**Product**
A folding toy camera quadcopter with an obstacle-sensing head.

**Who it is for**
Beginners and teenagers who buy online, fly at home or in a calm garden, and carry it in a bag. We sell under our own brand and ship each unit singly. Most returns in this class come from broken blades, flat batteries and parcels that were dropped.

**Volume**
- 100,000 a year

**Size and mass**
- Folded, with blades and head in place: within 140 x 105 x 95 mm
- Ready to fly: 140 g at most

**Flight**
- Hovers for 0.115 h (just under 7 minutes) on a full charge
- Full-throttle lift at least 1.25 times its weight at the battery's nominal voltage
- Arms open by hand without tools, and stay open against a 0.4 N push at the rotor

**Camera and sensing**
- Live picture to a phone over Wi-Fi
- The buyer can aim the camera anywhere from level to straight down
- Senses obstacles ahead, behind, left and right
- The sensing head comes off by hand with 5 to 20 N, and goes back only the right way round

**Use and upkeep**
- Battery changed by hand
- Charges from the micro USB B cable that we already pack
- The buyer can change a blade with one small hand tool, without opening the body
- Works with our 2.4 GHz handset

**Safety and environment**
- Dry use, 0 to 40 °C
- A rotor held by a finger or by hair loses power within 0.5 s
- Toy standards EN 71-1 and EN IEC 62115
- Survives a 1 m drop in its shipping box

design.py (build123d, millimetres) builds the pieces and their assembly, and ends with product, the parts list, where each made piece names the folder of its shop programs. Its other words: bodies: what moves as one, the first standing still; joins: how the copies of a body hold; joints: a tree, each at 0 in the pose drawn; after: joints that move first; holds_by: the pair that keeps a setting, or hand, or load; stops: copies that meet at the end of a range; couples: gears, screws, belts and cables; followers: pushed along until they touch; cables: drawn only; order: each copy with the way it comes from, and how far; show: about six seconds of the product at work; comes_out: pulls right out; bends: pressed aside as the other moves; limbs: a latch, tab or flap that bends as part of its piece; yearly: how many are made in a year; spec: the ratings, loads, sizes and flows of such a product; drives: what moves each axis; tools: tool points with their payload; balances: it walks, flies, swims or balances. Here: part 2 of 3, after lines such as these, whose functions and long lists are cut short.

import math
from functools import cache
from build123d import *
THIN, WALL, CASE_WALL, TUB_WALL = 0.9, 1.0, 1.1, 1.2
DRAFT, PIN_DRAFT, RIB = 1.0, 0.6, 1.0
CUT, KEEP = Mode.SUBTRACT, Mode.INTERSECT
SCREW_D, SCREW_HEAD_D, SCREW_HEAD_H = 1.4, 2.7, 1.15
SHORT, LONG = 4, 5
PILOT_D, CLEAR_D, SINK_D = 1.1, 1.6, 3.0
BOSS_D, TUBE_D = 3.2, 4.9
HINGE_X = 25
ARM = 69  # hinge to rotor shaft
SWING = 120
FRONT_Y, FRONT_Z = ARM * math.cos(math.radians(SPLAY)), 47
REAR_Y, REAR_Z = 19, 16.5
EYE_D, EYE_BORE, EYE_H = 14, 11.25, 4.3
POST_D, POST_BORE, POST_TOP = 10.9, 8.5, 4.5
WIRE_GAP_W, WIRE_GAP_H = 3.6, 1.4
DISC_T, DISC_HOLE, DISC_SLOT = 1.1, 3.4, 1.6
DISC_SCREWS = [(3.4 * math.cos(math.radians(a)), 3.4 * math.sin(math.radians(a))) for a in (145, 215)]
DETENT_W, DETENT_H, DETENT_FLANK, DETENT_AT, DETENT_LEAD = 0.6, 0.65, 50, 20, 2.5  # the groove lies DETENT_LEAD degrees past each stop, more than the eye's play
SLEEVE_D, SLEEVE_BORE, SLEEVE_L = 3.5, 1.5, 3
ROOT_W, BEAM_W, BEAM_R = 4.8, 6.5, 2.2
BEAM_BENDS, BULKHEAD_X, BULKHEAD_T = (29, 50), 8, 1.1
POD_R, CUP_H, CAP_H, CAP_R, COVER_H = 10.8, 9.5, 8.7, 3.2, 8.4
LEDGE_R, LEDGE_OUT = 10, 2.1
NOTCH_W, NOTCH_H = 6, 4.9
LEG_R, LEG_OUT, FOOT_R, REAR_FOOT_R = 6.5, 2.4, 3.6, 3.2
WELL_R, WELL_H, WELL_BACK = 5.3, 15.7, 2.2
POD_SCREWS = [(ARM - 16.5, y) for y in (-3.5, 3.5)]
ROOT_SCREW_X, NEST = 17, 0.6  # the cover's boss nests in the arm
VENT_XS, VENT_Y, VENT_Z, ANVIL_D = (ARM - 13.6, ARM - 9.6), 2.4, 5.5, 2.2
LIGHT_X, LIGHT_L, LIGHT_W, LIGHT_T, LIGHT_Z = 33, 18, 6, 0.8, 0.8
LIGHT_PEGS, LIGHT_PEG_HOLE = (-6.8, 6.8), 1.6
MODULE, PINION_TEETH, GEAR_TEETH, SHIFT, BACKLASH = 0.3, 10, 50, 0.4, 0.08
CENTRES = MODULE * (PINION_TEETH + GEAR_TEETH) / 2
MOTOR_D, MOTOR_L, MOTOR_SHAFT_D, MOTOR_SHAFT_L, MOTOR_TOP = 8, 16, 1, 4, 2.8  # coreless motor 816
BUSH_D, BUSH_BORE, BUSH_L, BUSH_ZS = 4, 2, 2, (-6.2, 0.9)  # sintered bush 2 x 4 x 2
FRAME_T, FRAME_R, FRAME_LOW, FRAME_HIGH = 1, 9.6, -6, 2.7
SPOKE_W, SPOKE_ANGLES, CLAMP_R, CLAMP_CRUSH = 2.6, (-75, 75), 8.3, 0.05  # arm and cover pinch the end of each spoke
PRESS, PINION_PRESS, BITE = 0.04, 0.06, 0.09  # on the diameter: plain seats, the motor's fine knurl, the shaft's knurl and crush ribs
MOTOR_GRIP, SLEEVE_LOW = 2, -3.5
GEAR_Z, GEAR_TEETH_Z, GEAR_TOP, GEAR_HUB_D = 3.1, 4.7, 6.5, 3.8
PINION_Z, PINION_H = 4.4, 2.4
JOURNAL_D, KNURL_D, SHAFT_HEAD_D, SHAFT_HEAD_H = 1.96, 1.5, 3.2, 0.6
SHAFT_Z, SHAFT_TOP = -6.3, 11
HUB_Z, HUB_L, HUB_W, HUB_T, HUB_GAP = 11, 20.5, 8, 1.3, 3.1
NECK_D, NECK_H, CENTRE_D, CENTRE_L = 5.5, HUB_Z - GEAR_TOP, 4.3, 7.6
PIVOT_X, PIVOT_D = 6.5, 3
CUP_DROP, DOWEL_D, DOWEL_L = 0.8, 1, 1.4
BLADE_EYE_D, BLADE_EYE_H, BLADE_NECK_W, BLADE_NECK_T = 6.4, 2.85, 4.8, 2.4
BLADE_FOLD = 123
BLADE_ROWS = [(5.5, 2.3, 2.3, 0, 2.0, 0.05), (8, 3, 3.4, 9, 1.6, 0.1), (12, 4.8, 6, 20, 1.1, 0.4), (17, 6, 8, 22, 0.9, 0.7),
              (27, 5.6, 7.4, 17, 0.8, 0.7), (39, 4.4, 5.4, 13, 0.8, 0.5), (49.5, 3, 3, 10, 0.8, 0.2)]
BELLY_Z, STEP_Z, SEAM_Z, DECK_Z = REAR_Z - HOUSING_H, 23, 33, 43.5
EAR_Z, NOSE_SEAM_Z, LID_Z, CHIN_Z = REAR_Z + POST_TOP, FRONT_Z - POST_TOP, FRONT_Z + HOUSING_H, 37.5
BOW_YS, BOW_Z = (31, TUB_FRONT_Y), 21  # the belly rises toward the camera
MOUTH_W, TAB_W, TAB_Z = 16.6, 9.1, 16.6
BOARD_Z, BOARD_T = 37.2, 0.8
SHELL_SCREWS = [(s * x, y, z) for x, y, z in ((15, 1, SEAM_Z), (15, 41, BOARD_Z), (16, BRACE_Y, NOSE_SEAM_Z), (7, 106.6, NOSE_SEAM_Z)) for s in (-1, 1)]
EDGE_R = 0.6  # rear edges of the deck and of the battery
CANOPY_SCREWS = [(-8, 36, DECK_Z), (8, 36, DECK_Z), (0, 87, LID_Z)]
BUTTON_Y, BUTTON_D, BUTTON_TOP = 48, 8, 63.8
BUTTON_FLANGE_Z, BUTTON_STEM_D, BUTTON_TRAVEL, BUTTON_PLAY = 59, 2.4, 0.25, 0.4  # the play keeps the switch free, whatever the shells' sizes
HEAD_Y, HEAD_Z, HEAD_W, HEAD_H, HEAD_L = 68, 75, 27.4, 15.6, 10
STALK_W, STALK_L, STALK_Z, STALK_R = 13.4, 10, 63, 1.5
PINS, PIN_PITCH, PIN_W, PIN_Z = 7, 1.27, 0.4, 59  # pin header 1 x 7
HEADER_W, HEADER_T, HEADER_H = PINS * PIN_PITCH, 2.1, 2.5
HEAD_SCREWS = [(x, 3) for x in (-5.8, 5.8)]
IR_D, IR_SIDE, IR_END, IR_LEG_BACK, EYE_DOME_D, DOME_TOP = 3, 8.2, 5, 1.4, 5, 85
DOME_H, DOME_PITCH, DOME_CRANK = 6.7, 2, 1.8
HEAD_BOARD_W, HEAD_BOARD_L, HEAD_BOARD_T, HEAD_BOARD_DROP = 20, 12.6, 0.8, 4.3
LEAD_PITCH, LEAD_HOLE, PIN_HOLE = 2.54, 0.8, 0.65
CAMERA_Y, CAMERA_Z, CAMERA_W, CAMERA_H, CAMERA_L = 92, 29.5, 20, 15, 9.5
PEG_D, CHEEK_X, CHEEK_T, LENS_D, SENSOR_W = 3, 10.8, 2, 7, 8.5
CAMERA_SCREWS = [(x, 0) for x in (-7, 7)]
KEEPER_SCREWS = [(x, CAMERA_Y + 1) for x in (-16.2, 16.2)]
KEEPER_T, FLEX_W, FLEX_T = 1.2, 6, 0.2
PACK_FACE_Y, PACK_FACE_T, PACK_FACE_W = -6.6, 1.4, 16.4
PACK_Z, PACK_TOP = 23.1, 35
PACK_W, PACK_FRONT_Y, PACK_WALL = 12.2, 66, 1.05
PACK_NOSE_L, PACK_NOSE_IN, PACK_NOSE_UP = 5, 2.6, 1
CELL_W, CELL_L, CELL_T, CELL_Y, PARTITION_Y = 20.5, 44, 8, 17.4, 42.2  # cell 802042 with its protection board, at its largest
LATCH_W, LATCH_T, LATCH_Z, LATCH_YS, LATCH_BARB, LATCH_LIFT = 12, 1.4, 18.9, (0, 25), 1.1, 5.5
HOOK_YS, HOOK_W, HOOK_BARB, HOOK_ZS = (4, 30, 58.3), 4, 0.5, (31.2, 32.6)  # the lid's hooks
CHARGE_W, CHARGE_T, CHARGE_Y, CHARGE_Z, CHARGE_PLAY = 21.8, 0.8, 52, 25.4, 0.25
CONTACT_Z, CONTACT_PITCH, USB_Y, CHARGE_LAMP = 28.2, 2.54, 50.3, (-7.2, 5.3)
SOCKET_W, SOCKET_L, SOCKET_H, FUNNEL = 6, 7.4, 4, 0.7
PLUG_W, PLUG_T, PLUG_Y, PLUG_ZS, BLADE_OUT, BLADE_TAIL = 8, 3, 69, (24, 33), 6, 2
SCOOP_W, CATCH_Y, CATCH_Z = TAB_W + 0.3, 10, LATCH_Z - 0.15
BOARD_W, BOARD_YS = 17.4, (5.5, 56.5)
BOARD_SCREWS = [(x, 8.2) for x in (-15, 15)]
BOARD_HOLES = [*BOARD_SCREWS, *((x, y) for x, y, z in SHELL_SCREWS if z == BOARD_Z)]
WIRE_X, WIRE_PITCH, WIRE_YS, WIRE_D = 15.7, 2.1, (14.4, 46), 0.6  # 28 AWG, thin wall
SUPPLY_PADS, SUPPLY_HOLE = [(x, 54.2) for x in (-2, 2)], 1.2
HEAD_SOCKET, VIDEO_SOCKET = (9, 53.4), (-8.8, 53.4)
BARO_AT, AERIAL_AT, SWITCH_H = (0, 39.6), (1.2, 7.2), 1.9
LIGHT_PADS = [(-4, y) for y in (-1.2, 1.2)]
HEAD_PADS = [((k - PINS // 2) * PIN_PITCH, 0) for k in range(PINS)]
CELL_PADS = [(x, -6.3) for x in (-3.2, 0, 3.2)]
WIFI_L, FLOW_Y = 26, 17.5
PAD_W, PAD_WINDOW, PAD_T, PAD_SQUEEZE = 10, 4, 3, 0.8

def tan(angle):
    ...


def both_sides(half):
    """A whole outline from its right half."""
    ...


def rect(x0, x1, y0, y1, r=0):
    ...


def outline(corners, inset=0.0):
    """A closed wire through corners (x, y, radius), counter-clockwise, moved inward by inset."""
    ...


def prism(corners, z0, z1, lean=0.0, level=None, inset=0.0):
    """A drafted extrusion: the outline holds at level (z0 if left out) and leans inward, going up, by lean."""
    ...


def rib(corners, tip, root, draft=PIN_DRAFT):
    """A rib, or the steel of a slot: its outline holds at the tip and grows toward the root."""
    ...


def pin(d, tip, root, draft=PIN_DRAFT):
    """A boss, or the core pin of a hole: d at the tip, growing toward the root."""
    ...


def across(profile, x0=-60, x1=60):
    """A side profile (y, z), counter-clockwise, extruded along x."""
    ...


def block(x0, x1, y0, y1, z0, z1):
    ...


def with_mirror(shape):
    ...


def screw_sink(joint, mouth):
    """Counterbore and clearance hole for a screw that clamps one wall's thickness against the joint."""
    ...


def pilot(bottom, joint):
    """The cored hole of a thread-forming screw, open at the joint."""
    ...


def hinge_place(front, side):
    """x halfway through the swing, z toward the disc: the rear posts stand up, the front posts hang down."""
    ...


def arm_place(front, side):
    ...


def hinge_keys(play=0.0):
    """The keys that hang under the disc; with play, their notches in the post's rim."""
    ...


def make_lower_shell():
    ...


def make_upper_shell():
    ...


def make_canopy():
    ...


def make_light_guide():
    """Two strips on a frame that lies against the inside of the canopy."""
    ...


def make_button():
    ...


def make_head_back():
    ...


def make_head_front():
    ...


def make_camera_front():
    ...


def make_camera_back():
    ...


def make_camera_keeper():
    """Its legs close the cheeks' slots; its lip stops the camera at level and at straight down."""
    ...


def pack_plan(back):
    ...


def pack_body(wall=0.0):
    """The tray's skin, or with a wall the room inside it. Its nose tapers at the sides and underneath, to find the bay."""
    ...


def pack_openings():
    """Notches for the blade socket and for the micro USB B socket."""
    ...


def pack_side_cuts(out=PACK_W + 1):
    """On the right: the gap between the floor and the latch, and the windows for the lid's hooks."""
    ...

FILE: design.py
@cache
def make_battery_tray():
    """The latch hangs under the closed floor, which is its back stop. A finger in the scoop lifts it with 3 N, and draws the pack out by the tab."""
    face = both_sides([(TAB_W, TAB_Z, 0.4), (TAB_W + 0.1, PACK_Z), (PACK_FACE_W - 0.15, PACK_Z), (PACK_FACE_W, PACK_TOP, 0.9)])
    (free, root), hook, low = LATCH_YS, CATCH_Y + 0.15, LATCH_Z - LATCH_BARB
    keel = [(free, LATCH_Z), (hook, LATCH_Z), (hook, low), (hook + 0.6, low), (hook + 3.2, LATCH_Z), (root + 0.6, LATCH_Z, 1.5), (root + 0.6 + PACK_Z - LATCH_Z, PACK_Z), (root + 4, PACK_Z + 0.5), (free, PACK_Z + 0.5)]
    with BuildPart() as plate:
        add(Solid.extrude(Plane.XZ * Face(outline(face)), (0, -10, 0)))
        add(prism(rect(-20, 20, PACK_FACE_Y, PACK_FACE_Y + PACK_FACE_T), TAB_Z - 1, PACK_TOP + 1, -PIN_DRAFT, PACK_TOP), mode=KEEP)
        add(across([(PACK_FACE_Y + 2, PACK_TOP), (PACK_FACE_Y, PACK_TOP, EDGE_R), (PACK_FACE_Y - 0.01, TAB_Z - 1), (PACK_FACE_Y + 2, TAB_Z - 1)]), mode=KEEP)
    with BuildPart() as latch:
        add(across(keel, -LATCH_W, LATCH_W))
        for y in (free + 1, free + 3, free + 5):  # grip
            add(across([(y - 0.5, LATCH_Z + 0.1), (y, LATCH_Z - 0.4), (y + 0.5, LATCH_Z + 0.1)], -LATCH_W, LATCH_W))
        add(rib(rect(-LATCH_W / 2, LATCH_W / 2, free - 1, root + 6), low, PACK_Z + 1), mode=KEEP)
        add(block(PACK_WALL - PACK_W, PACK_W - PACK_WALL, free - 0.9, root, PACK_Z - 0.12, PACK_Z + 0.5))
    with BuildPart() as fittings:  # the partition that stops cell and board, with a dip for the leads; ledges under the board
        add(rib(rect(-PACK_W, PACK_W, PARTITION_Y, PARTITION_Y + PACK_WALL), PACK_Z + PACK_WALL + CELL_T, PACK_Z))
        add(rib(rect(-4.6, 4.6, PARTITION_Y - 1, PARTITION_Y + 2), CONTACT_Z, PACK_TOP), mode=CUT)
        add(with_mirror(rib(rect(8, PACK_W, PARTITION_Y + 0.5, PARTITION_Y + 2.7), CHARGE_Z, PACK_Z)))
        add(with_mirror(rib(rect(5, 8, PACK_FRONT_Y - 3.5, PACK_FRONT_Y - 2), CHARGE_Z, PACK_Z)))
        add(pack_body(PACK_WALL / 2), mode=KEEP)
    with BuildPart() as tray:
        add([pack_body(), plate.part, latch.part])
        add(pack_body(PACK_WALL), mode=CUT)
        add(fittings.part)
        add([*pack_openings(), *(cut for right in pack_side_cuts() for cut in with_mirror(right))], mode=CUT)
    return tray.part


def hook_notches():
    """The lid is open above each barb."""
    return [notch for y in HOOK_YS for notch in with_mirror(block(PACK_W - PACK_WALL - 0.05, PACK_W + 1, y - HOOK_W / 2, y + HOOK_W / 2, HOOK_ZS[1], PACK_TOP + 1))]


@cache
def make_battery_lid():
    """Six hooks snap into the tray's side walls, which spring aside."""
    under, out = PACK_TOP - THIN, PACK_W - PACK_WALL - 0.05
    hook = [(out - THIN, HOOK_ZS[0]), (out, HOOK_ZS[0]), (out + HOOK_BARB, HOOK_ZS[1] - 0.3), (out + HOOK_BARB, HOOK_ZS[1]), (out, HOOK_ZS[1]), (out, under + 0.5), (out - THIN, under + 0.5)]
    with BuildPart() as lid:
        add(prism(pack_plan(PACK_FACE_Y + PACK_FACE_T + 0.05), under, PACK_TOP, DRAFT))
        add(rib(rect(PACK_W - PACK_WALL - 0.1, PACK_W - 0.1, USB_Y - 4, USB_Y + 4), CHARGE_Z + CHARGE_T + 3.1, under + 0.5, 0.55))
        add(rib(rect(-SOCKET_W / 2, SOCKET_W / 2, PACK_FRONT_Y - PACK_WALL - 0.1, PACK_FRONT_Y - 0.1), CHARGE_Z + CHARGE_T + SOCKET_H + 0.05, under + 0.5, 0.55))
        with Locations([(side * x, y) for side in (-1, 1) for x, y in ((9.8, PARTITION_Y + 2.4), (6.5, PACK_FRONT_Y - 2.8))]):
            add(pin(1.6, CHARGE_Z + CHARGE_T + 0.05, under + 0.5))
        for y in HOOK_YS:
            add(with_mirror(Solid.extrude(Plane.XZ.offset(-y - HOOK_W / 2) * Face(outline(hook)), (0, -HOOK_W, 0))))
        add(hook_notches(), mode=CUT)
        add(Pos(0, CHARGE_Y) * Pos(*CHARGE_LAMP) * pin(2.5, under - 1, PACK_TOP + 1, 0), mode=CUT)  # shows the charging light
    return lid.part


# ---------------------------------------------------------------- arms; each half has its z pointing away from the seam

def beam(height, wall=0.0):
    """The arm's hollow beam, which deepens and widens toward the pod."""
    sections = []
    for x, half, high in ((0, ROOT_W, EYE_H), (BEAM_BENDS[0], ROOT_W, EYE_H), (BEAM_BENDS[1], BEAM_W, height), (ARM, BEAM_W, height)):
        foot, top = half + 2 * tan(DRAFT), half - high * tan(DRAFT)
        sections.append(Plane.YZ.offset(x) * outline([(-foot, -2), (foot, -2), (top, high, BEAM_R), (-top, high, BEAM_R)], wall))
    return Solid.make_loft(sections, ruled=True)


def pod(height, edge, wall=0.0):
    with BuildPart() as drum:
        add(pin(2 * (POD_R - wall - (height - wall) * tan(DRAFT)), height - wall, -1 - wall, DRAFT))
        fillet(drum.edges().sort_by(Axis.Z)[-1], max(edge - wall, 0.3))
    return Pos(ARM, 0) * drum.part


def wire_gap():
    return rib(rect(EYE_BORE / 2 - 1, BULKHEAD_X + 2, -WIRE_GAP_W / 2, WIRE_GAP_W / 2), WIRE_GAP_H, -1)


def eye_bore():
    return pin(EYE_BORE, EYE_H + 1, -1)


def detent(inner, outer, deeper=0.0):
    """A radial ridge with sloping flanks that hangs from z = 0; a little deeper, it is the groove."""
    tip, root = DETENT_W / 2 - deeper / tan(DETENT_FLANK), DETENT_W / 2 + (DETENT_H + 0.1) / tan(DETENT_FLANK)
    return across([(-tip, -DETENT_H - deeper), (tip, -DETENT_H - deeper), (root, 0.1), (-root, 0.1)], inner, outer)


def arm_half(skin, room):
    """Shells one half, and gives it its eye with the two detent grooves, and the bulkhead that backs its stops."""
    eye = pin(EYE_D - 0.1, EYE_H, -1, DRAFT)
    groove = Pos(0, 0, POST_TOP) * detent(EYE_BORE / 2 - 0.3, EYE_D / 2 + 0.15, 0.1)
    bulkhead = rib(rect(BULKHEAD_X, BULKHEAD_X + BULKHEAD_T, -ROOT_W, ROOT_W), 0, EYE_H) & beam(CUP_H, WALL / 2)
    with BuildPart() as half:
        add(skin)
        add(room, mode=CUT)
        add([eye, bulkhead])
        add([block(-20, 100, -20, 20, -5, 0), eye_bore(), wire_gap()], mode=CUT)
        add([Rot(0, 0, DETENT_AT + way * (SWING / 2 + DETENT_LEAD)) * groove for way in (-1, 1)], mode=CUT)
    return half.part


def leg(length, foot_r, wall=0.0):
    """A tapered leg under the pod; a short one is only a stub."""
    out, top_r = (LEG_OUT, LEG_R) if length > 20 else (0.8, foot_r + 1)
    start = CUP_H - 0.5 - wall
    with BuildPart() as cone:
        with BuildSketch(Plane.XY.offset(start)):
            with Locations((ARM + out, 0)):
                Circle(top_r - wall)
        with BuildSketch(Plane.XY.offset(length - wall)):
            with Locations((ARM + (length < 20) * 0.5, 0)):
                Circle(foot_r - wall)
        loft(ruled=True)
        if not wall:
            fillet(cone.edges().sort_by(Axis.Z)[-1], 0.6)
    return cone.part


def motor_well(wall=0.0):
    motor = ARM - CENTRES
    with BuildPart() as well:
        add(prism(rect(motor - WELL_BACK - WELL_R, motor + WELL_R, -WELL_R, WELL_R, WELL_R - 0.1), CUP_H - 0.5 - wall, WELL_H - wall, DRAFT, WELL_H, wall))
        fillet(well.edges().group_by(Axis.Z)[-1], 1.6 - wall)
    return well.part


def guard_notch():
    return rib(rect(ARM + POD_R - 2, ARM + POD_R + 3, -NOTCH_W / 2, NOTCH_W / 2), NOTCH_H, -1)


def light_window():
    return prism(rect(LIGHT_X - 3, LIGHT_X + 3, -1, 1, 0.9), 3, CUP_H + 1)


def motor_vents():
    """A window on each side of the motor's can, open to the rotor's downwash."""
    return [rib(rect(*VENT_XS, *sorted((way * VENT_Y, way * (POD_R + 1))), 1), VENT_Z, WELL_H + 1) for way in (-1, 1)]


def frame_clamps(tip, root):
    """The ribs of arm or cover that pinch the gear frame's spokes."""
    return [Pos(ARM, 0) * Rot(0, 0, angle) * rib(rect(CLAMP_R, POD_R, -RIB / 2, RIB / 2), tip, root) for angle in SPOKE_ANGLES]


def arm(length, foot_r, leg_wall):
    with BuildPart() as skin:
        add([beam(CUP_H), pod(CUP_H, 0.5), motor_well(), leg(length, foot_r)])
        add(Pos(ARM + LEDGE_OUT, 0) * pin(2 * LEDGE_R - 0.3, CUP_H, -1, DRAFT))
        add(rib(rect(ARM - 6, ARM - 1.5, -2, 2), WELL_H - 1.7, CUP_H - 0.5, DRAFT))
    with BuildPart() as fittings:
        add(Pos(ROOT_SCREW_X, 0) * pin(TUBE_D + 0.5, 0, CUP_H))
        with Locations([(LIGHT_X + x, 0) for x in LIGHT_PEGS]):
            add([pin(2.8, LIGHT_Z + LIGHT_T, CUP_H), pin(LIGHT_PEG_HOLE - 0.2, LIGHT_Z - 0.5, CUP_H, 0)])
        with Locations(POD_SCREWS):
            add(pin(BOSS_D, FRAME_T / 2, CUP_H))
        for x, y in POD_SCREWS:  # each boss joins the side wall
            add(rib(rect(x - 1.3, x + 1.3, *sorted((y, 2 * y))), FRAME_T / 2, CUP_H))
        add(beam(CUP_H, WALL / 2), mode=KEEP)
    with BuildPart() as half:
        add(arm_half(skin.part, [beam(CUP_H, WALL), pod(CUP_H, 0.5, WALL), motor_well(WALL), leg(length, foot_r, leg_wall)]))
        add(fittings.part)
        add([clamp & pod(CUP_H, 0.5, WALL / 2) for clamp in frame_clamps(FRAME_T / 2, CUP_H)])
        with Locations(POD_SCREWS):
            add(pilot(5, FRAME_T / 2), mode=CUT)
        with Locations((ROOT_SCREW_X, 0)):
            add([screw_sink(NEST, CUP_H), pin(BOSS_D + 0.12, NEST, -1)], mode=CUT)
        with Locations((ARM - CENTRES, 0)):  # a rib under the motor
            add(rib(rect(1.2, 1.2 + WALL, -1.2, 1.2), MOTOR_L - MOTOR_TOP + 0.15, WELL_H - WALL / 2))
        add(Pos(ARM, 0) * pin(ANVIL_D, length - 2, length + 1, 0), mode=CUT)  # a pin backs the shaft through it when the hub is pressed on
        add([guard_notch(), light_window(), *motor_vents()], mode=CUT)
    return half.part


@cache
def make_front_arm():
    return arm(FRONT_Z, FOOT_R, THIN)


@cache
def make_rear_arm():
    return arm(REAR_Z, REAR_FOOT_R, WALL)


@cache
def make_arm_cover():
    with BuildPart() as tongue:  # fills the notch in the cup
        add(rib(rect(ARM + POD_R - 3, ARM + POD_R + 3, 0.3 - NOTCH_W / 2, NOTCH_W / 2 - 0.3), 0.5 - NOTCH_H, 0))
        add(Pos(ARM + LEDGE_OUT, 0) * pin(2 * LEDGE_R - 0.9, -NOTCH_H, 1, DRAFT), mode=KEEP)
        add(Pos(ARM, 0) * pin(2 * (POD_R - WALL), 0, -NOTCH_H, DRAFT), mode=CUT)
    with BuildPart() as fittings:
        with Locations(POD_SCREWS):
            add(pin(TUBE_D - 0.1, FRAME_T / 2, COVER_H))
        add([Pos(ROOT_SCREW_X, 0) * pin(BOSS_D, -NEST, COVER_H), Pos(LIGHT_X + 2, 0) * pin(1.6, 0.05 - LIGHT_Z, COVER_H)])
        add(beam(COVER_H, WALL / 2), mode=KEEP)
    with BuildPart() as cover:
        add(arm_half([beam(COVER_H), pod(CAP_H, CAP_R)], [beam(COVER_H, THIN), pod(CAP_H, CAP_R, THIN)]))
        add([fittings.part, tongue.part, *(clamp & pod(CAP_H, CAP_R, WALL / 2) for clamp in frame_clamps(FRAME_T / 2 - CLAMP_CRUSH, CAP_H))])
        with Locations(POD_SCREWS):
            add(screw_sink(FRAME_T / 2, CAP_H + 1), mode=CUT)
        add([Pos(ROOT_SCREW_X, 0) * pilot(3.6 - NEST, -NEST), Pos(ARM, 0) * pin(NECK_D + 0.7, CAP_H - 2, CAP_H + 1, 0)], mode=CUT)
    return cover.part


@cache
def make_hinge_disc():
    """The wire slot parts it into two springy lobes; one carries the detent ridge, which presses the arm against its stop and lets go at about 0.05 N m."""
    with BuildPart() as disc:
        with BuildSketch():
            Circle(EYE_D / 2)
            Circle(DISC_HOLE / 2, mode=CUT)
            Rectangle(EYE_D, DISC_SLOT, align=(Align.MIN, Align.CENTER), mode=CUT)
            with Locations(DISC_SCREWS):
                Circle(CLEAR_D / 2, mode=CUT)
        extrude(amount=DISC_T)
        add([Rot(0, 0, DETENT_AT) * detent(EYE_BORE / 2 + 0.1, EYE_D / 2 - 0.15), *hinge_keys()])
    return disc.part


# ---------------------------------------------------------------- rotor drive

@cache
def make_gear_frame():
    """Holds both bushes and the motor, so that one tool sets the centre distance. Three crush ribs keep their grip on a hot motor.
    Two screws hold its ear, and its two ribbed spokes are clamped beside the rotor's axis."""
    ear_x, ear_y = POD_SCREWS[1][0] - ARM, POD_SCREWS[1][1]
    grip = (MOTOR_D - BITE) / 2
    crush_rib = Rot(0, 0, -90) * across([(grip + 0.3, SLEEVE_LOW + 0.4), (grip + 0.3, MOTOR_TOP), (grip, MOTOR_TOP), (grip, SLEEVE_LOW + 1.2)], -0.4, 0.4)
    with BuildPart() as web:
        add(rib(rect(BUSH_D / 2 + 0.5, CLAMP_R - 0.4, -RIB / 2, RIB / 2), SLEEVE_LOW, 0))
        add(Rot(0, 0, -90) * across([(BUSH_D / 2 + 1, SLEEVE_LOW), (CLAMP_R, SLEEVE_LOW), (CLAMP_R, -FRAME_T)], -2, 2), mode=CUT)
    with BuildPart() as frame:
        with BuildSketch(Plane.XY.offset(-FRAME_T / 2)):
            Circle(BUSH_D / 2 + 2)
            add(Rot(0, 0, -90) * Face(outline(both_sides([(ear_y + 1.8, ear_x - 2.2, 1.5), (ear_y + 1.8, -CENTRES), (BUSH_D / 2 + 1.9, 0)]))))
            for angle in SPOKE_ANGLES:
                Rectangle(FRAME_R - 0.1, SPOKE_W, rotation=angle, align=(Align.MIN, Align.CENTER))
        extrude(amount=FRAME_T)
        add([pin(BUSH_D + 2, FRAME_LOW, 0), pin(BUSH_D + 2, FRAME_HIGH, 0), *(Rot(0, 0, angle) * web.part for angle in SPOKE_ANGLES)])
        add([rib(rect(-4.5, -2, -1, 1), SLEEVE_LOW, 0), rib(rect(-4.5, -2, -1, 1), FRAME_HIGH, 0)])
        with Locations((-CENTRES, 0)):
            add([pin(MOTOR_D + 2.25, SLEEVE_LOW, 0), pin(MOTOR_D + 2.2, MOTOR_TOP + WALL, 0)])
            add([pin(MOTOR_D - PRESS, MOTOR_TOP, 0, 0), pin(MOTOR_D + 0.1, MOTOR_TOP - MOTOR_GRIP, SLEEVE_LOW - 1), pin(4.4, MOTOR_TOP - 1, MOTOR_TOP + 2, 2)], mode=CUT)
        add([pin(BUSH_D - PRESS, BUSH_ZS[0] + BUSH_L, FRAME_LOW - 1, 0), pin(BUSH_D - PRESS, BUSH_ZS[1], FRAME_HIGH + 1, 0), pin(2.8, FRAME_HIGH, FRAME_LOW)], mode=CUT)
        chamfer([e for e in frame.edges().filter_by(GeomType.CIRCLE) if abs(e.radius - (BUSH_D - PRESS) / 2) < 0.01 and abs(e.center().Z - (FRAME_LOW + FRAME_HIGH) / 2) > 4], 0.2)
        add(Pos(-CENTRES, 0) * pin(MOTOR_D + 0.1, SLEEVE_LOW + 0.4, SLEEVE_LOW - 0.1, 35), mode=CUT)  # the motor's lead-in
        with Locations((-CENTRES, 0)), PolarLocations(0, 3):
            add(crush_rib)
        with Locations([(x - ARM, y) for x, y in POD_SCREWS]):
            add(pin(CLEAR_D, -1, 1, 0), mode=CUT)
    return frame.part


def involute_gear(teeth, shift, thinned=0.0):
    """The face of a 20 degree spur gear, one tooth on +x. All the backlash comes off the wheel, so that the pinion keeps a land on its tips."""
    pitch = MODULE * teeth / 2
    base, tip, root = pitch * math.cos(math.radians(20)), pitch + MODULE * (1 + shift), pitch - MODULE * (1.25 - shift)
    roll = lambda r: math.tan(a := math.acos(min(base / r, 1))) - a
    half = (MODULE * (math.pi / 2 + 2 * shift * tan(20)) - thinned) / (2 * pitch) + roll(pitch)
    spot = lambda r, angle: Vector(r * math.cos(angle), r * math.sin(angle))
    radii = [root + (tip - root) * k / 5 for k in range(6)]
    edges = []
    for k in range(teeth):
        at, step = 2 * math.pi * k / teeth, 2 * math.pi / teeth
        up, down = ([spot(r, at + way * (half - roll(r))) for r in radii] for way in (-1, 1))
        edges += [Edge.make_spline(up), Edge.make_three_point_arc(up[-1], spot(tip, at), down[-1]), Edge.make_spline(down[::-1]),
                  Edge.make_three_point_arc(down[0], spot(root, at + step / 2), spot(root, at + step - half + roll(root)))]
    return Face(Wire(edges))


@cache
def make_gear():
    with BuildPart() as gear:
        extrude(Pos(0, 0, GEAR_TEETH_Z) * involute_gear(GEAR_TEETH, -SHIFT, BACKLASH), amount=GEAR_TOP - GEAR_TEETH_Z, dir=(0, 0, 1))
        add(pin(12, GEAR_TEETH_Z + 0.8, GEAR_TEETH_Z - 0.1, 3), mode=CUT)
        add(pin(GEAR_HUB_D, GEAR_Z, GEAR_TOP - 0.5))
        add([pin(KNURL_D - BITE, 0, GEAR_TOP + 1, 0), pin(KNURL_D - BITE, GEAR_Z + 0.3, GEAR_Z - 0.1, 15)], mode=CUT)
    return gear.part


@cache
def make_pinion():
    with BuildPart() as pinion:
        extrude(involute_gear(PINION_TEETH, SHIFT), amount=PINION_H, dir=(0, 0, 1))
        add(pin(MOTOR_SHAFT_D - PINION_PRESS, -1, PINION_H + 1, 0), mode=CUT)
    return pinion.part


def shaft_profile():
    """Radius and height. The gear is pressed down to the journal's shoulder, which sets the end float."""
    low = SHAFT_Z - SHAFT_HEAD_H
    return [(0, low), (SHAFT_HEAD_D / 2 - 0.2, low), (SHAFT_HEAD_D / 2, low + 0.2), (SHAFT_HEAD_D / 2, SHAFT_Z), (JOURNAL_D / 2, SHAFT_Z), (JOURNAL_D / 2, GEAR_Z),
            (KNURL_D / 2, GEAR_Z), (KNURL_D / 2, SHAFT_TOP - 0.3), (KNURL_D / 2 - 0.15, SHAFT_TOP), (0, SHAFT_TOP)]


@cache
def make_rotor_shaft():
    with BuildPart() as shaft:
        with BuildSketch(Plane.XZ):
            Polygon(*shaft_profile(), align=None)
        revolve(axis=Axis.Z)
    return shaft.part


# ---------------------------------------------------------------- rotor

@cache
def make_hub():
    """Pressed onto the shaft's knurl until its neck meets the gear."""
    top = HUB_T + HUB_GAP
    with BuildPart() as hub:
        with BuildSketch():
            SlotOverall(HUB_L, HUB_W)
        extrude(amount=HUB_T)
        add(pin(NECK_D, -NECK_H, 0.5))
        with BuildSketch(Plane.XY.offset(HUB_T)):  # the centre post, which stops the folded blades
            SlotOverall(CENTRE_L, CENTRE_D, rotation=90)
        extrude(amount=HUB_GAP - CUP_DROP, taper=PIN_DRAFT)
        add([pin(KNURL_D - BITE, SHAFT_TOP - HUB_Z + 0.1, -NECK_H - 1, 0), pin(KNURL_D - BITE, 0.4 - NECK_H, -NECK_H - 0.1, 30), pilot(0, top - CUP_DROP)], mode=CUT)
        with GridLocations(2 * PIVOT_X, 0, 2, 1):
            add(pin(PIVOT_D - 0.06, top, HUB_T - 0.5))
            add(pin(DOWEL_D + 0.1, top - DOWEL_L - 0.4, top + 1, 0), mode=CUT)
    return hub.part


@cache
def make_hub_plate():
    """One screw from above holds it, so that blades are changed on the aircraft. Its dowels tie the tops of the blade posts."""
    with BuildPart() as plate:
        with BuildSketch():
            SlotOverall(HUB_L, HUB_W)
        extrude(amount=HUB_T + 0.3)
        fillet(plate.edges().group_by(Axis.Z)[-1], 0.3)
        with BuildSketch(Plane.XY.offset(HUB_T)):  # leaves a raised rim
            SlotOverall(HUB_L - 2, HUB_W - 2)
        extrude(amount=1, mode=CUT)
        with GridLocations(2 * PIVOT_X, 0, 2, 1):
            add([pin(DOWEL_D, 0.3 - DOWEL_L, 0.5, 0), pin(DOWEL_D - 0.35, -DOWEL_L, 0.3 - DOWEL_L, 30)])
        add(pin(TUBE_D, -CUP_DROP, 0.5))
        add(screw_sink(-CUP_DROP, HUB_T + 1), mode=CUT)
    return plate.part


def blade_section(x, lead, trail, pitch, thick, camber, hand):
    """A cambered section; hand 1 leads toward +y, and so turns counter-clockwise."""
    def spot(share, lift):
        y = lead - share * (lead + trail)
        return Vector(x, hand * y, y * tan(pitch) + lift)
    top = [spot(0, thick / 2), spot(0.5, thick / 2 + camber + 0.15), spot(1, thick / 2)]
    under = [spot(1, -thick / 2), spot(0.5, camber - thick / 2), spot(0, -thick / 2)]
    return Wire([Edge.make_three_point_arc(*top), Edge.make_line(top[2], under[0]), Edge.make_three_point_arc(*under), Edge.make_line(under[2], top[0])])


@cache
def make_blade_a():
    with BuildPart() as blade:
        add(Solid.make_loft([blade_section(*row, 1) for row in BLADE_ROWS]))
        add(block(0, BLADE_ROWS[0][0] + 0.3, -BLADE_NECK_W / 2, BLADE_NECK_W / 2, -BLADE_NECK_T / 2, BLADE_NECK_T / 2 + 0.1))
        Cylinder(BLADE_EYE_D / 2, BLADE_EYE_H)
        Cylinder(PIVOT_D / 2 + 0.1, BLADE_EYE_H, mode=CUT)
    return blade.part


@cache
def make_blade_b():
    with BuildPart() as blade:
        add(mirror(make_blade_a(), Plane.XZ, mode=Mode.PRIVATE))
    return blade.part


# ---------------------------------------------------------------- boards

def wire_pads(front, side):
    """Motor plus and minus, light plus and minus."""
    return [(side * WIRE_X, WIRE_YS[front] + k * WIRE_PITCH) for k in range(4)]


def diode_pads():
    """Two holes each for the emitters at the front, back, right and left, and three for the receiver."""
    end, side, half = IR_END - IR_LEG_BACK, IR_SIDE - IR_LEG_BACK, LEAD_PITCH / 2
    return [[(-half, end), (half, end)], [(half, -end), (-half, -end)], [(side, half), (side, -half)], [(-side, -half), (-side, half)], [(k * DOME_PITCH, DOME_CRANK) for k in (-1, 0, 1)]]


def bare_board(corners, thickness, holes):
    with BuildPart() as board:
        with BuildSketch():
            add(Face(outline(corners)))
            for d, places in holes:
                with Locations(places):
                    Circle(d / 2, mode=CUT)
        extrude(amount=thickness)
    return board.part


MAIN_OUTLINE = rect(-BOARD_W, BOARD_W, *BOARD_YS, 1)
LIGHT_OUTLINE = rect(-LIGHT_L / 2, LIGHT_L / 2, -LIGHT_W / 2, LIGHT_W / 2, 1)
HEAD_OUTLINE = rect(-HEAD_BOARD_W / 2, HEAD_BOARD_W / 2, -HEAD_BOARD_L / 2, HEAD_BOARD_L / 2, 0.5)
CHARGE_OUTLINE = both_sides([(CHARGE_W / 2, PARTITION_Y + PACK_WALL + CHARGE_PLAY - CHARGE_Y, 0.5), (CHARGE_W / 2, PACK_FRONT_Y - PACK_NOSE_L - 0.3 - CHARGE_Y, 0.5), (8.7, PACK_FRONT_Y - 1.2 - CHARGE_Y, 0.5)])


def make_main_board():
    wires = [pad for front in (False, True) for side in (-1, 1) for pad in wire_pads(front, side)]
    return bare_board(MAIN_OUTLINE, BOARD_T, [(CLEAR_D, BOARD_HOLES), (LEAD_HOLE, [*wires, AERIAL_AT]), (SUPPLY_HOLE, SUPPLY_PADS)])


def make_light_board():
    return bare_board(LIGHT_OUTLINE, LIGHT_T, [(LIGHT_PEG_HOLE, [(x, 0) for x in LIGHT_PEGS]), (LEAD_HOLE, LIGHT_PADS)])


def make_head_board():
    return bare_board(HEAD_OUTLINE, HEAD_BOARD_T, [(PIN_HOLE, HEAD_PADS), (LEAD_HOLE, [pad for pads in diode_pads() for pad in pads])])


def make_charge_board():
    return bare_board(CHARGE_OUTLINE, CHARGE_T, [(SUPPLY_HOLE, CELL_PADS)])


def make_barometer_pad():
    """A ring round the sensor: air reaches its port through the open cells, and no adhesive touches it."""
    with BuildPart() as pad:
        with BuildSketch():
            RectangleRounded(PAD_W, PAD_W, 1)
            RectangleRounded(PAD_WINDOW, PAD_WINDOW, 1, mode=CUT)
        extrude(amount=PAD_T)
    return pad.part


# ---------------------------------------------------------------- bought parts

def make_screw(length):
    with BuildPart() as screw:
        Cylinder(SCREW_HEAD_D / 2, SCREW_HEAD_H, align=(Align.CENTER, Align.CENTER, Align.MIN))
        fillet(screw.edges().sort_by(Axis.Z)[-1], 0.45)
        add([pin(SCREW_D, 0, 1.1 - length, 0), pin(0.3, -length, 1.1 - length, math.degrees(math.atan(0.5)))])
        add([block(-0.8, 0.8, -0.18, 0.18, 0.5, 2), block(-0.18, 0.18, -0.8, 0.8, 0.5, 2)], mode=CUT)
    return screw.part


def make_motor():
    """Can and end cap of a coreless motor 816; the front face is z = 0."""
    with BuildPart() as motor:
        add(pin(MOTOR_D, 0, -MOTOR_L, 0))
        chamfer(motor.edges().filter_by(GeomType.CIRCLE), 0.3)
        add(pin(MOTOR_SHAFT_D + 0.04, 1.5 - MOTOR_L, 1, 0), mode=CUT)
    return motor.part


def make_motor_shaft():
    with BuildPart() as shaft:
        add(pin(MOTOR_SHAFT_D, 1.55 - MOTOR_L, MOTOR_SHAFT_L, 0))
        chamfer(shaft.edges().sort_by(Axis.Z)[-1], 0.15)
    return shaft.part


def make_bush():
    with BuildPart() as bush:
        add(pin(BUSH_D, 0, BUSH_L, 0))
        chamfer(bush.edges().filter_by(GeomType.CIRCLE), 0.15)
        add(pin(BUSH_BORE, -1, BUSH_L + 1, 0), mode=CUT)
    return bush.part


def make_wire_sleeve():
    with BuildPart() as sleeve:
        with BuildSketch():
            Circle(SLEEVE_D / 2)
            Circle(SLEEVE_BORE / 2, mode=CUT)
        extrude(amount=SLEEVE_L)
    return sleeve.part


def make_friction_ring():
    return Torus(PEG_D / 2 + 0.5, 0.5)  # O-ring 3 x 1


def lamp(d, length):
    with BuildPart() as body:
        add(pin(d, 0, length, 0))
        fillet(body.edges().sort_by(Axis.Z)[-1], d / 2 - 0.05)
        add(pin(d + 0.8, 0, 1, 0))
    return body.part


def make_emitter():
    """A 3 mm diode that looks along +x, its legs bent down into the board."""
    with BuildPart() as diode:
        add(Rot(0, 90, 0) * lamp(IR_D, 5.2))
        with Locations((0, -LEAD_PITCH / 2), (0, LEAD_PITCH / 2)):
            add([block(-IR_LEG_BACK, 0.2, -0.22, 0.22, -0.22, 0.22), Pos(-IR_LEG_BACK, 0) * pin(LEAD_HOLE - 0.1, 0.22, -HEAD_BOARD_DROP - 0.5, 0)])
    return diode.part

def make_receiver():
    """A 38 kHz receiver module in a 5 mm dome; its three legs are cranked past the pin header."""
    flange, knee = DOME_TOP - HEAD_Z - DOME_H, 0.5
    with BuildPart() as module:
        add(Pos(0, 0, flange) * lamp(EYE_DOME_D, DOME_H))
        with GridLocations(DOME_PITCH, 0, 3, 1):
            add([block(-0.25, 0.25, -0.2, 0.2, knee, flange + 0.2), block(-0.25, 0.25, -0.2, DOME_CRANK, knee - 0.2, knee + 0.2),
                 Pos(0, DOME_CRANK) * pin(LEAD_HOLE - 0.1, knee + 0.2, -HEAD_BOARD_DROP - 0.5, 0)])
    return module.part


def make_head_plug():
    """Stacking pin header 1 x 7, pitch 1.27: one insulator under the head's board, one in the foot of its stalk."""
    board = HEAD_Z - HEAD_BOARD_DROP
    with BuildPart() as header:
        add([block(-HEADER_W / 2, HEADER_W / 2, -HEADER_T / 2, HEADER_T / 2, z, z + HEADER_H) for z in (STALK_Z + 0.1, board - HEADER_H)])
        with Locations(HEAD_PADS):
            add(block(-PIN_W / 2, PIN_W / 2, -PIN_W / 2, PIN_W / 2, PIN_Z, board + HEAD_BOARD_T + 0.8))
    return header.part


def make_head_jack():
    """Socket housing 1 x 7, pitch 1.27, on the head's lead. It stands on the upper shell, under the floor of the canopy's pocket."""
    top, contact = STALK_Z - WALL - 0.05, rect(-PIN_W / 2, PIN_W / 2, -PIN_W / 2, PIN_W / 2)
    with BuildPart() as jack:
        add(block(-HEADER_W / 2 - 0.2, HEADER_W / 2 + 0.2, -HEADER_T / 2, HEADER_T / 2, LID_Z, top))
        with Locations(HEAD_PADS):
            add([prism(contact, PIN_Z - 0.5, top), prism(contact, top - 0.3, top, -45)], mode=CUT)
    return jack.part


def make_camera_module():
    with BuildPart() as module:
        add([block(-SENSOR_W / 2, SENSOR_W / 2, -SENSOR_W / 2, SENSOR_W / 2, -1, 5), pin(LENS_D, 5, CAMERA_L + 0.5, 0)])
        add(pin(2.5, CAMERA_L, CAMERA_L + 1, 55), mode=CUT)
    return module.part


def make_flow_camera():
    with BuildPart() as module:
        add([block(-4.5, 4.5, -3.5, 3.5, 0, 3.5), pin(4, 0, -0.8, 0)])
    return module.part


def make_video_module():
    with BuildPart() as module:
        add([block(-9, 9, -WIFI_L / 2, WIFI_L / 2, 0, 0.8), block(-6, 6, -9, 4, 0.8, 2.4), block(-9, 9, WIFI_L / 2 - 4, WIFI_L / 2, 0.8, 3.4)])
    return module.part


def make_cell():
    with BuildPart() as cell:
        Box(CELL_W, CELL_L, CELL_T)
        fillet(cell.edges().filter_by(Axis.Y), 2)
    return cell.part


def make_battery_plug():
    tip, tail = PLUG_Y - PLUG_T / 2 - BLADE_OUT, PLUG_Y + PLUG_T / 2 + BLADE_TAIL
    with BuildPart() as blade:
        add(block(-0.32, 0.32, tip, tail, CONTACT_Z - 0.8, CONTACT_Z + 0.8))
        chamfer(blade.edges().group_by(Axis.Y)[0], 0.25)
    with BuildPart() as plug:
        add(block(-PLUG_W / 2, PLUG_W / 2, PLUG_Y - PLUG_T / 2, PLUG_Y + PLUG_T / 2, *PLUG_ZS))
        with GridLocations(CONTACT_PITCH, 0, 2, 1):
            add(blade.part)
    return plug.part


def make_battery_socket():
    """It lies flush in the pack's nose; a funnel leads each blade in."""
    mouth, slot = PACK_FRONT_Y - 0.1, rect(-0.33, 0.33, -0.9, 0.9)
    with BuildPart() as socket:
        add(block(-SOCKET_W / 2, SOCKET_W / 2, mouth - SOCKET_L, mouth, CHARGE_Z + CHARGE_T, CHARGE_Z + CHARGE_T + SOCKET_H))
        with Locations([Pos(way * CONTACT_PITCH / 2, mouth, CONTACT_Z) * Rot(90, 0, 0) for way in (-1, 1)]):
            add([prism(slot, 0, SOCKET_L - 1), prism(slot, 0, FUNNEL, 45, FUNNEL)], mode=CUT)
    return socket.part


def make_charging_socket():
    """Micro USB B; the mouth faces +x."""
    with BuildPart() as socket:
        add([block(-5, 0, -3.75, 3.75, 0, 2.5)])
        add(block(-3.5, 1, -3.45, 3.45, 0.3, 2.2), mode=CUT)
        add(block(-3.6, -0.8, -2.5, 2.5, 1.3, 1.9))
    return socket.part


def make_lead_socket(ways):
    """JST SH, side entry; the mouth faces +y."""
    with BuildPart() as socket:
        add(block(-ways / 2 - 1, ways / 2 + 1, -1.7, 2.6, 0, 2.9))
        add(block(-ways / 2 - 0.1, ways / 2 + 0.1, 1.6, 3, 0.5, 2.4), mode=CUT)
    return socket.part


def make_switch():
    with BuildPart() as switch:
        add(block(-2.1, 2.1, -1.4, 1.4, 0, SWITCH_H - 0.5))
        add(pin(1.65, SWITCH_H - 1.2 - BUTTON_TRAVEL, SWITCH_H, 0), mode=CUT)
    return switch.part


def make_switch_plunger():
    return pin(1.6, SWITCH_H - 1.2, SWITCH_H, 0)


# ---------------------------------------------------------------- where everything stands

CORNERS = [(True, -1), (True, 1), (False, -1), (False, 1)]
CORNER_NAMES = ["front left", "front right", "rear left", "rear right"]
HANDS = [-1, 1, 1, -1]  # 1 turns counter-clockwise, seen from above
HUB_ANGLES = [-58, -8, -25, 25]
BLADE_ANGLES = [(7, 67), (108, 103), (-97, -92), (-88, -83)]  # the blade at the hub's +x end, then the other
FLIP = Rot(180, 0, 0)
ARMS = [arm_place(*corner) for corner in CORNERS]
HINGES = [hinge_place(*corner) for corner in CORNERS]
PODS = [place * Pos(ARM, 0) for place in ARMS]
MOTORS = [place * Pos(-CENTRES, 0, MOTOR_TOP) for place in PODS]
HUBS = [Pos(place.position) * Pos(0, 0, HUB_Z) * Rot(0, 0, angle) for place, angle in zip(PODS, HUB_ANGLES)]
BLADES = [[Pos((hub * Pos(end * PIVOT_X, 0, HUB_T + HUB_GAP / 2)).position) * Rot(0, 0, angle) for end, angle in zip((1, -1), angles)] for hub, angles in zip(HUBS, BLADE_ANGLES)]
HEAD = Pos(0, HEAD_Y, HEAD_Z)
CAMERA = Pos(0, CAMERA_Y, CAMERA_Z)
FACING_BACK = Rot(90, 0, 0)
FACING_FRONT = Rot(0, 0, 180) * FACING_BACK
BOARD_TOP = BOARD_Z + BOARD_T
VIDEO = Pos(0, BOW_YS[0], BELLY_Z) * Rot(math.degrees(math.atan2(BOW_Z - BELLY_Z, BOW_YS[1] - BOW_YS[0])), 0, 0) * Pos(0, WIFI_L / 2 + 1, TUB_WALL)

if __name__ == "__main__":
    short_screw, long_screw = make_screw(SHORT), make_screw(LONG)
    motor, motor_shaft, bush, light_board = make_motor(), make_motor_shaft(), make_bush(), make_light_board()
    emitter, friction_ring, wire_sleeve = make_emitter(), make_friction_ring(), make_wire_sleeve()
    assembly = Compound(children=[
        Location() * make_lower_shell(),  # Lower shell-1
        Location() * make_upper_shell(),  # Upper shell-1
        Location() * make_canopy(),  # Canopy-1
        Location() * make_light_guide(),  # Light guide-1
        Pos(0, BUTTON_Y) * make_button(),  # Button-1
        *[place * FLIP * make_front_arm() for place in ARMS[:2]],  # Front arm
        *[place * FLIP * make_rear_arm() for place in ARMS[2:]],  # Rear arm
        *[place * make_arm_cover() for place in ARMS],  # Arm cover
        *[place * Pos(0, 0, POST_TOP) * make_hinge_disc() for place in HINGES],  # Hinge disc
        *[place * Pos(0, 0, POST_TOP + DISC_T + 0.2 - SLEEVE_L) * wire_sleeve for place in HINGES],  # Wire sleeve
        *[place * FLIP * Pos(LIGHT_X, 0, LIGHT_Z) * light_board for place in ARMS],  # Light board
        *[place * make_gear_frame() for place in PODS],  # Gear frame
        *[place * Pos(0, 0, z) * bush for place in PODS for z in BUSH_ZS],  # Bush
        *[place * make_rotor_shaft() for place in PODS],  # Rotor shaft
        *[place * Rot(0, 0, 180 / GEAR_TEETH) * make_gear() for place in PODS],  # Gear
        *[place * motor for place in MOTORS],  # Motor
        *[place * motor_shaft for place in MOTORS],  # Motor shaft
        *[place * Pos(0, 0, PINION_Z - MOTOR_TOP) * make_pinion() for place in MOTORS],  # Pinion
        *[place * make_hub() for place in HUBS],  # Hub
        *[place * Pos(0, 0, HUB_T + HUB_GAP) * make_hub_plate() for place in HUBS],  # Hub plate
        *[place * make_blade_a() for pair, hand in zip(BLADES, HANDS) if hand > 0 for place in pair],  # Blade A
        *[place * make_blade_b() for pair, hand in zip(BLADES, HANDS) if hand < 0 for place in pair],  # Blade B
        HEAD * FACING_BACK * make_head_back(),  # Head back-1
        HEAD * FACING_FRONT * make_head_front(),  # Head front-1
        HEAD * Pos(0, 0, -HEAD_BOARD_DROP) * make_head_board(),  # Head board-1
        *[HEAD * Rot(0, 0, angle) * Pos(out, 0) * emitter for angle, out in ((90, IR_END), (270, IR_END), (0, IR_SIDE), (180, IR_SIDE))],  # Emitter
        HEAD * make_receiver(),  # Receiver-1
        Pos(0, HEAD_Y) * make_head_plug(),  # Head plug-1
        Pos(0, HEAD_Y) * make_head_jack(),  # Head jack-1
        CAMERA * FACING_FRONT * make_camera_front(),  # Camera front-1
        CAMERA * FACING_BACK * make_camera_back(),  # Camera back-1
        CAMERA * FACING_FRONT * make_camera_module(),  # Camera module-1
        *[CAMERA * Pos(side * (CAMERA_W / 2 + CHEEK_X) / 2, 0) * Rot(0, 90, 0) * friction_ring for side in (-1, 1)],  # Friction ring
        Location() * make_camera_keeper(),  # Camera keeper-1
        Location() * make_battery_tray(),  # Battery tray-1
        Location() * make_battery_lid(),  # Battery lid-1
        Pos(0, CELL_Y, PACK_Z + PACK_WALL + CELL_T / 2) * make_cell(),  # Cell-1
        Pos(0, CHARGE_Y, CHARGE_Z) * make_charge_board(),  # Charge board-1
        Location() * make_battery_socket(),  # Battery socket-1
        Pos(PACK_W - 0.7, USB_Y, CHARGE_Z + CHARGE_T) * make_charging_socket(),  # Charging socket-1
        Location() * make_battery_plug(),  # Battery plug-1
        Pos(0, 0, BOARD_Z) * make_main_board(),  # Main board-1
        Pos(0, BUTTON_Y, BOARD_TOP) * make_switch(),  # Switch-1
        Pos(0, BUTTON_Y, BOARD_TOP) * make_switch_plunger(),  # Switch plunger-1
        Pos(*HEAD_SOCKET, BOARD_TOP) * make_lead_socket(PINS),  # Head socket-1
        Pos(*VIDEO_SOCKET, BOARD_TOP) * make_lead_socket(4),  # Video socket-1
        Pos(*BARO_AT, BOARD_TOP) * make_barometer_pad(),  # Barometer pad-1
        VIDEO * make_video_module(),  # Video module-1
        Pos(0, FLOW_Y, BELLY_Z + TUB_WALL) * make_flow_camera(),  # Flow camera-1
        *[place * Pos(*at, FRAME_T / 2 + WALL) * long_screw for place in ARMS for at in POD_SCREWS],  # Pod screw
        *[place * FLIP * Pos(ROOT_SCREW_X, 0, NEST + WALL) * short_screw for place in ARMS],  # Arm screw
        *[place * Pos(*at, POST_TOP + DISC_T) * long_screw for place in HINGES for at in DISC_SCREWS],  # Disc screw
        *[place * Pos(0, 0, HUB_T + HUB_GAP - CUP_DROP + WALL) * short_screw for place in HUBS],  # Hub screw
        *[Pos(x, y, z - WALL) * FLIP * long_screw for x, y, z in SHELL_SCREWS],  # Shell screw
        *[Pos(x, y, z - CASE_WALL) * FLIP * long_screw for x, y, z in CANOPY_SCREWS],  # Canopy screw
        *[Pos(*at, BOARD_TOP) * short_screw for at in BOARD_SCREWS],  # Board screw
        *[Pos(*at, NOSE_SEAM_Z + KEEPER_T) * short_screw for at in KEEPER_SCREWS],  # Keeper screw
        *[HEAD * FACING_FRONT * Pos(*at, WALL) * long_screw for at in HEAD_SCREWS],  # Head screw
        *[CAMERA * FACING_BACK * Pos(*at, WALL) * long_screw for at in CAMERA_SCREWS],  # Camera screw
    ])


# ---------------------------------------------------------------- the product

UP, DOWN, AHEAD, BACK, RIGHT, LEFT = [0, 0, 1], [0, 0, -1], [0, 1, 0], [0, -1, 0], [1, 0, 0], [-1, 0, 0]
BLACK = "#1c1c1f plastic"


def xyz(vector):
    return [round(v, 4) for v in vector]


def copies(piece, count, first=1):
    return [f"{piece}-{first + k}" for k in range(count)]


def moulded(name, material="ABS", finish=BLACK, **more):
    return {name: {"folder": name.lower().replace(" ", "_"), "material": material, "finish": finish, **more}}


def stations(body, place, points):
    """Points (x, y, z, direction) of a cable, given in the frame of place."""
    return [[body, xyz((place * Pos(*p[:3])).position), xyz((Rot(*place.orientation) * Pos(Vector(p[3]).normalized())).position)] for p in points]


def arm_wires(k):
    """Two motor leads and two light leads: along the arm, through the eye, the post and the disc's sleeve, to the main board. They are soldered into the board from above."""
    (front, side), body, motor = CORNERS[k], CORNER_NAMES[k] + " arm", ARM - CENTRES
    # The gear stage reverses: a counter-clockwise rotor has a clockwise motor (red plus, blue minus), a clockwise rotor the other kind (white plus, black minus)
    colours = ["red", "blue", "red", "black"] if HANDS[k] > 0 else ["white", "black", "red", "black"]
    wires = []
    for n, (pad, colour) in enumerate(zip(wire_pads(front, side), colours)):
        way, light = (-1, 1)[n % 2], n > 1
        high = 0.9 if light else 1.7
        if light:
            start = [(LIGHT_X + LIGHT_PADS[0][0], way * LIGHT_PADS[1][1], -LIGHT_Z, UP), (LIGHT_X - 7.2, way * 1.9, 1.6, LEFT)]
        else:
            start = [(motor - 2, way, MOTOR_TOP - MOTOR_L, (-1, 0, -0.8)), (motor - 3.7, way, MOTOR_TOP - MOTOR_L - 0.7, LEFT), (motor - 5.5, way, -12.1, UP), (motor - 5.5, way, -9.9, UP),
                     (motor - 7.7, way, -7.3, LEFT), (motor - 13, way * 1.4, -4.5, (-1, 0, 1)), (LIGHT_X + 7, way * 2.4, high + 0.5, LEFT)]
        eye = [(ROOT_SCREW_X + 1, way * 2.6, high, LEFT), (BULKHEAD_X + 1.5, way * (1.1 if light else 0.4), 0, LEFT), (EYE_BORE / 2 - 1.5, way * (1.1 if light else 0.4), 0, LEFT)]
        dx, dy = way * WIRE_D / 2, (-1, 1)[light] * WIRE_D / 2
        if front:
            low, x = CHIN_Z + TUB_WALL + 0.6, side * HINGE_X
            lane = side * (14 + 0.65 * n)  # a long service loop beside the battery's guide, so that the top lies beside the lower shell while they are soldered
            inside = [(x + dx, FRONT_Y + dy, FRONT_Z - 2.4, DOWN), (x + dx, FRONT_Y + dy, NOSE_SEAM_Z - DISC_T - 0.1, DOWN), (x + dx - side * 2.4, FRONT_Y + dy, low, (-side, 0, 0)),
                      (side * 19, FRONT_Y + dy + 1.5, low + 0.3, (-side, 0.4, 0)), (lane, FRONT_Y + 5, 33, DOWN), (lane, FRONT_Y - 1.5, 25, BACK), (lane, 50, 25, BACK), (lane, 45.5, 29, UP),
                      (lane, 50, 33, AHEAD), (lane, BOARD_YS[1] + 1, 33, AHEAD), (lane, BOARD_YS[1] + 5, 37, UP), (lane, pad[1] + 2.6, BOARD_TOP + 2.6, BACK), (*pad, BOARD_TOP, DOWN)]
        else:
            x, edge = side * HINGE_X, side * (BOARD_W + 0.8)  # they stand up past the board's edge while it is screwed in
            inside = [(x + dx, REAR_Y + dy, REAR_Z + 2.4, UP), (x + dx, REAR_Y + dy, EAR_Z + DISC_T + 1, UP), (side * 21, (REAR_Y + pad[1] + 4) / 2, 28.5, (-side, 0, 1)),
                      (edge, pad[1] + 4, 35, UP), (edge, pad[1] + 4, BOARD_TOP + 0.6, UP), ((edge + pad[0]) / 2, pad[1] + 2, BOARD_TOP + 3, (-side * 0.6, -1, 0)), (*pad, BOARD_TOP, DOWN)]
        wires.append({"d": WIRE_D, "finish": colour + " plastic", "through": stations(body, ARMS[k], start + eye) + stations("frame", Location(), inside)})
    return wires


def lead(d, colour, points, body="frame", onto_video=()):
    return {"d": d, "finish": colour + " plastic", "through": stations(body, Location(), points) + stations(body, VIDEO, onto_video)}


bodies, joints, stops, couples, drives, joins, bends, arm_groups, blade_steps = {"frame": []}, [], [], [], [], [], [], [], []
OPEN, SPREAD, blade_count = {}, {}, {1: 0, -1: 0}
for k, ((front, side), name, hand) in enumerate(zip(CORNERS, CORNER_NAMES, HANDS)):
    n = k + 1
    arm_copy, shell = (f"Front arm-{n}", "Upper shell-1") if front else (f"Rear arm-{n - 2}", "Lower shell-1")
    blades = copies("Blade A" if hand > 0 else "Blade B", 2, blade_count[hand] + 1)
    blade_count[hand] += 2
    bushes, pod_screws = copies("Bush", 2, 2 * k + 1), copies("Pod screw", 2, 2 * k + 1)
    bodies[f"{name} arm"] = [arm_copy, f"Arm cover-{n}", f"Light board-{n}", f"Gear frame-{n}", f"Motor-{n}", f"Arm screw-{n}", *bushes, *pod_screws]
    bodies[f"{name} rotor"] = [f"Rotor shaft-{n}", f"Gear-{n}", f"Hub-{n}", f"Hub plate-{n}", f"Hub screw-{n}"]
    bodies[f"{name} motor"] = [f"Motor shaft-{n}", f"Pinion-{n}"]
    joins += [[piece, f"Gear frame-{n}", "press"] for piece in (*bushes, f"Motor-{n}")]
    joins += [[f"Gear-{n}", f"Rotor shaft-{n}", "press"], [f"Hub-{n}", f"Rotor shaft-{n}", "press"], [f"Pinion-{n}", f"Motor shaft-{n}", "press"],
              [f"Wire sleeve-{n}", f"Hinge disc-{n}", "press"]]
    opened = {f"{name} arm": SWING} if front else {f"{CORNER_NAMES[k - 2]} arm": SWING, f"{name} arm": SWING}
    OPEN.update(opened)
    joints.append({"name": f"{name} arm", "type": "hinge", "on": "frame", "moves": f"{name} arm", "at": xyz(HINGES[k].position), "axis": [0, 0, side if front else -side], "range": [0, SWING],
                   "holds_by": [f"Hinge disc-{n}", arm_copy if front else f"Arm cover-{n}"], **({} if front else {"after": {f"{CORNER_NAMES[k - 2]} arm": SWING}})})
    stops += [{"joint": f"{name} arm", "at": at, "between": [arm_copy, shell]} for at in (0, SWING)]
    bends.append([f"Hinge disc-{n}", arm_copy if front else f"Arm cover-{n}"])
    joints.append({"name": f"{name} rotor", "type": "hinge", "on": f"{name} arm", "moves": f"{name} rotor", "at": xyz(PODS[k].position), "axis": [0, 0, hand], "after": opened})
    joints.append({"name": f"{name} motor", "type": "hinge", "on": f"{name} arm", "moves": f"{name} motor", "at": xyz(MOTORS[k].position), "axis": [0, 0, hand]})
    couples.append({"follows": f"{name} motor", "drive": f"{name} rotor", "ratio": -GEAR_TEETH / PINION_TEETH, "between": [f"Pinion-{n}", f"Gear-{n}"]})
    drives.append({"joint": f"{name} rotor", "by": [f"Motor-{n}", f"Motor shaft-{n}"], "rated": 0.004, "peak": 0.0058, "speed": 8500 * 6})
    radial = [(HUB_ANGLES[k] + 180 * end - BLADE_ANGLES[k][end] + 180) % 360 - 180 for end in (0, 1)]
    for end, blade in enumerate(blades):
        joint, span = f"{name} blade {end + 1}", [radial[end] - BLADE_FOLD, radial[end] + BLADE_FOLD]
        bodies[joint], SPREAD[joint] = [blade], radial[end]
        joints.append({"name": joint, "type": "hinge", "on": f"{name} rotor", "moves": joint, "at": xyz(BLADES[k][end].position), "axis": UP, "range": span,
                       "after": {**opened, f"{name} blade {2 - end}": radial[1 - end]}})
        stops += [{"joint": joint, "at": at, "between": [blade, f"Hub-{n}"]} for at in span]
    blade_steps.append([*({"put": [blade], "from": UP, "travel": 12} for _, blade in sorted(zip(map(abs, radial), blades))),
                        {"put": [f"Hub plate-{n}"], "from": UP, "travel": 8}, {"put": [f"Hub screw-{n}"], "from": UP, "travel": 8}])
    arm_groups.append([
        {"group": f"{name} motor", "steps": [{"put": [f"Motor-{n}", f"Motor shaft-{n}"]}, {"put": [f"Pinion-{n}"], "from": UP, "travel": 6}]},
        {"group": f"{name} drive", "steps": [
            {"put": [f"Gear frame-{n}"]}, {"put": [bushes[0]], "from": DOWN, "travel": 6}, {"put": [bushes[1]], "from": UP, "travel": 6},
            {"put": [f"Rotor shaft-{n}"], "from": DOWN, "travel": 25}, {"put": [f"Gear-{n}"], "from": UP, "travel": 14}, {"put": [f"@{name} motor"], "from": DOWN, "travel": 16}]},
        {"group": f"{name} arm", "steps": [
            {"put": [arm_copy]}, {"put": [f"Light board-{n}"], "from": UP, "travel": 6}, {"put": [f"@{name} drive"], "from": UP, "travel": 15},
            {"put": [f"Arm cover-{n}"], "from": UP, "travel": 22}, {"put": pod_screws, "from": UP, "travel": 14}, {"put": [f"Arm screw-{n}"], "from": DOWN, "travel": 10},
            {"put": [f"Hub-{n}"], "from": UP, "travel": 12}, *([] if front else blade_steps[k])]}])


def fit_arm(k):
    """An arm goes onto its post opened, and is then folded."""
    way = DOWN if CORNERS[k][0] else UP
    turn = {"at": xyz(HINGES[k].position), "axis": [0, 0, CORNERS[k][1] * (1 if CORNERS[k][0] else -1)], "angle": SWING / 2}
    return [{"put": [f"@{CORNER_NAMES[k]} arm"], "turn": turn, "from": way, "travel": 45}, {"put": [f"Hinge disc-{k + 1}"], "from": way, "travel": 25},
            {"put": copies("Disc screw", 2, 2 * k + 1), "from": way, "travel": 25}, {"put": [f"Wire sleeve-{k + 1}"], "from": way, "travel": 25}]


bodies["camera"] = ["Camera front-1", "Camera back-1", "Camera module-1", *copies("Camera screw", 2), *copies("Friction ring", 2)]
bodies["battery"] = ["Battery tray-1", "Battery lid-1", "Cell-1", "Charge board-1", "Battery socket-1", "Charging socket-1"]
bodies["button"], bodies["plunger"] = ["Button-1"], ["Switch plunger-1"]
MOTOR = "coreless brushed motor 816, 3.7 V 2.4 A, 0.36 ohm, 60000 rpm, knurled shaft 1 x 4"
SWITCH = "tactile switch 4.2 x 2.8, 12 V 50 mA"
CELL_END, CHARGE_TOP = CELL_Y + CELL_L / 2, CHARGE_Z + CHARGE_T

product = {
    "name": "Folding toy camera quadcopter with obstacle head",
    "yearly": 100000,
    "pieces": {
        **{name: piece for each in ("Lower shell", "Upper shell", "Canopy", "Button", "Front arm", "Rear arm", "Arm cover", "Gear frame", "Hub plate", "Head back", "Head front",
                                    "Camera front", "Camera back", "Camera keeper", "Battery tray", "Battery lid") for name, piece in moulded(each).items()},
        **moulded("Light guide", "PC", "#5f7488 plastic"),
        **moulded("Hinge disc", "acetal (POM)", "white plastic", flexible=True),
        **moulded("Gear", "acetal (POM)", "white plastic"),
        **moulded("Pinion", "PA6", "white plastic"),
        **moulded("Hub", "PA6"),  # tough enough to stretch over the shaft's knurl
        **moulded("Blade A", "PP"), **moulded("Blade B", "PP"),
        "Rotor shaft": {"folder": "rotor_shaft", "material": "bolt steel 23MnB4", "finish": "blackened steel"},
        "Barometer pad": {"folder": "barometer_pad", "material": "foam", "finish": "dark grey foam"},
        **{name: {"folder": name.lower().replace(" ", "_"), "material": "FR4", "finish": "green plastic"} for name in ("Main board", "Light board", "Head board", "Charge board")},
        "Motor": {"bought": MOTOR, "material": "steel", "finish": "nickel", "grams": 3.3},
        "Motor shaft": {"bought": MOTOR, "material": "steel", "finish": "steel", "grams": 0.1},
        "Bush": {"bought": "oiled sintered bronze bush 2 x 4 x 2", "material": "sintered bronze", "finish": "bronze", "grams": 0.12},
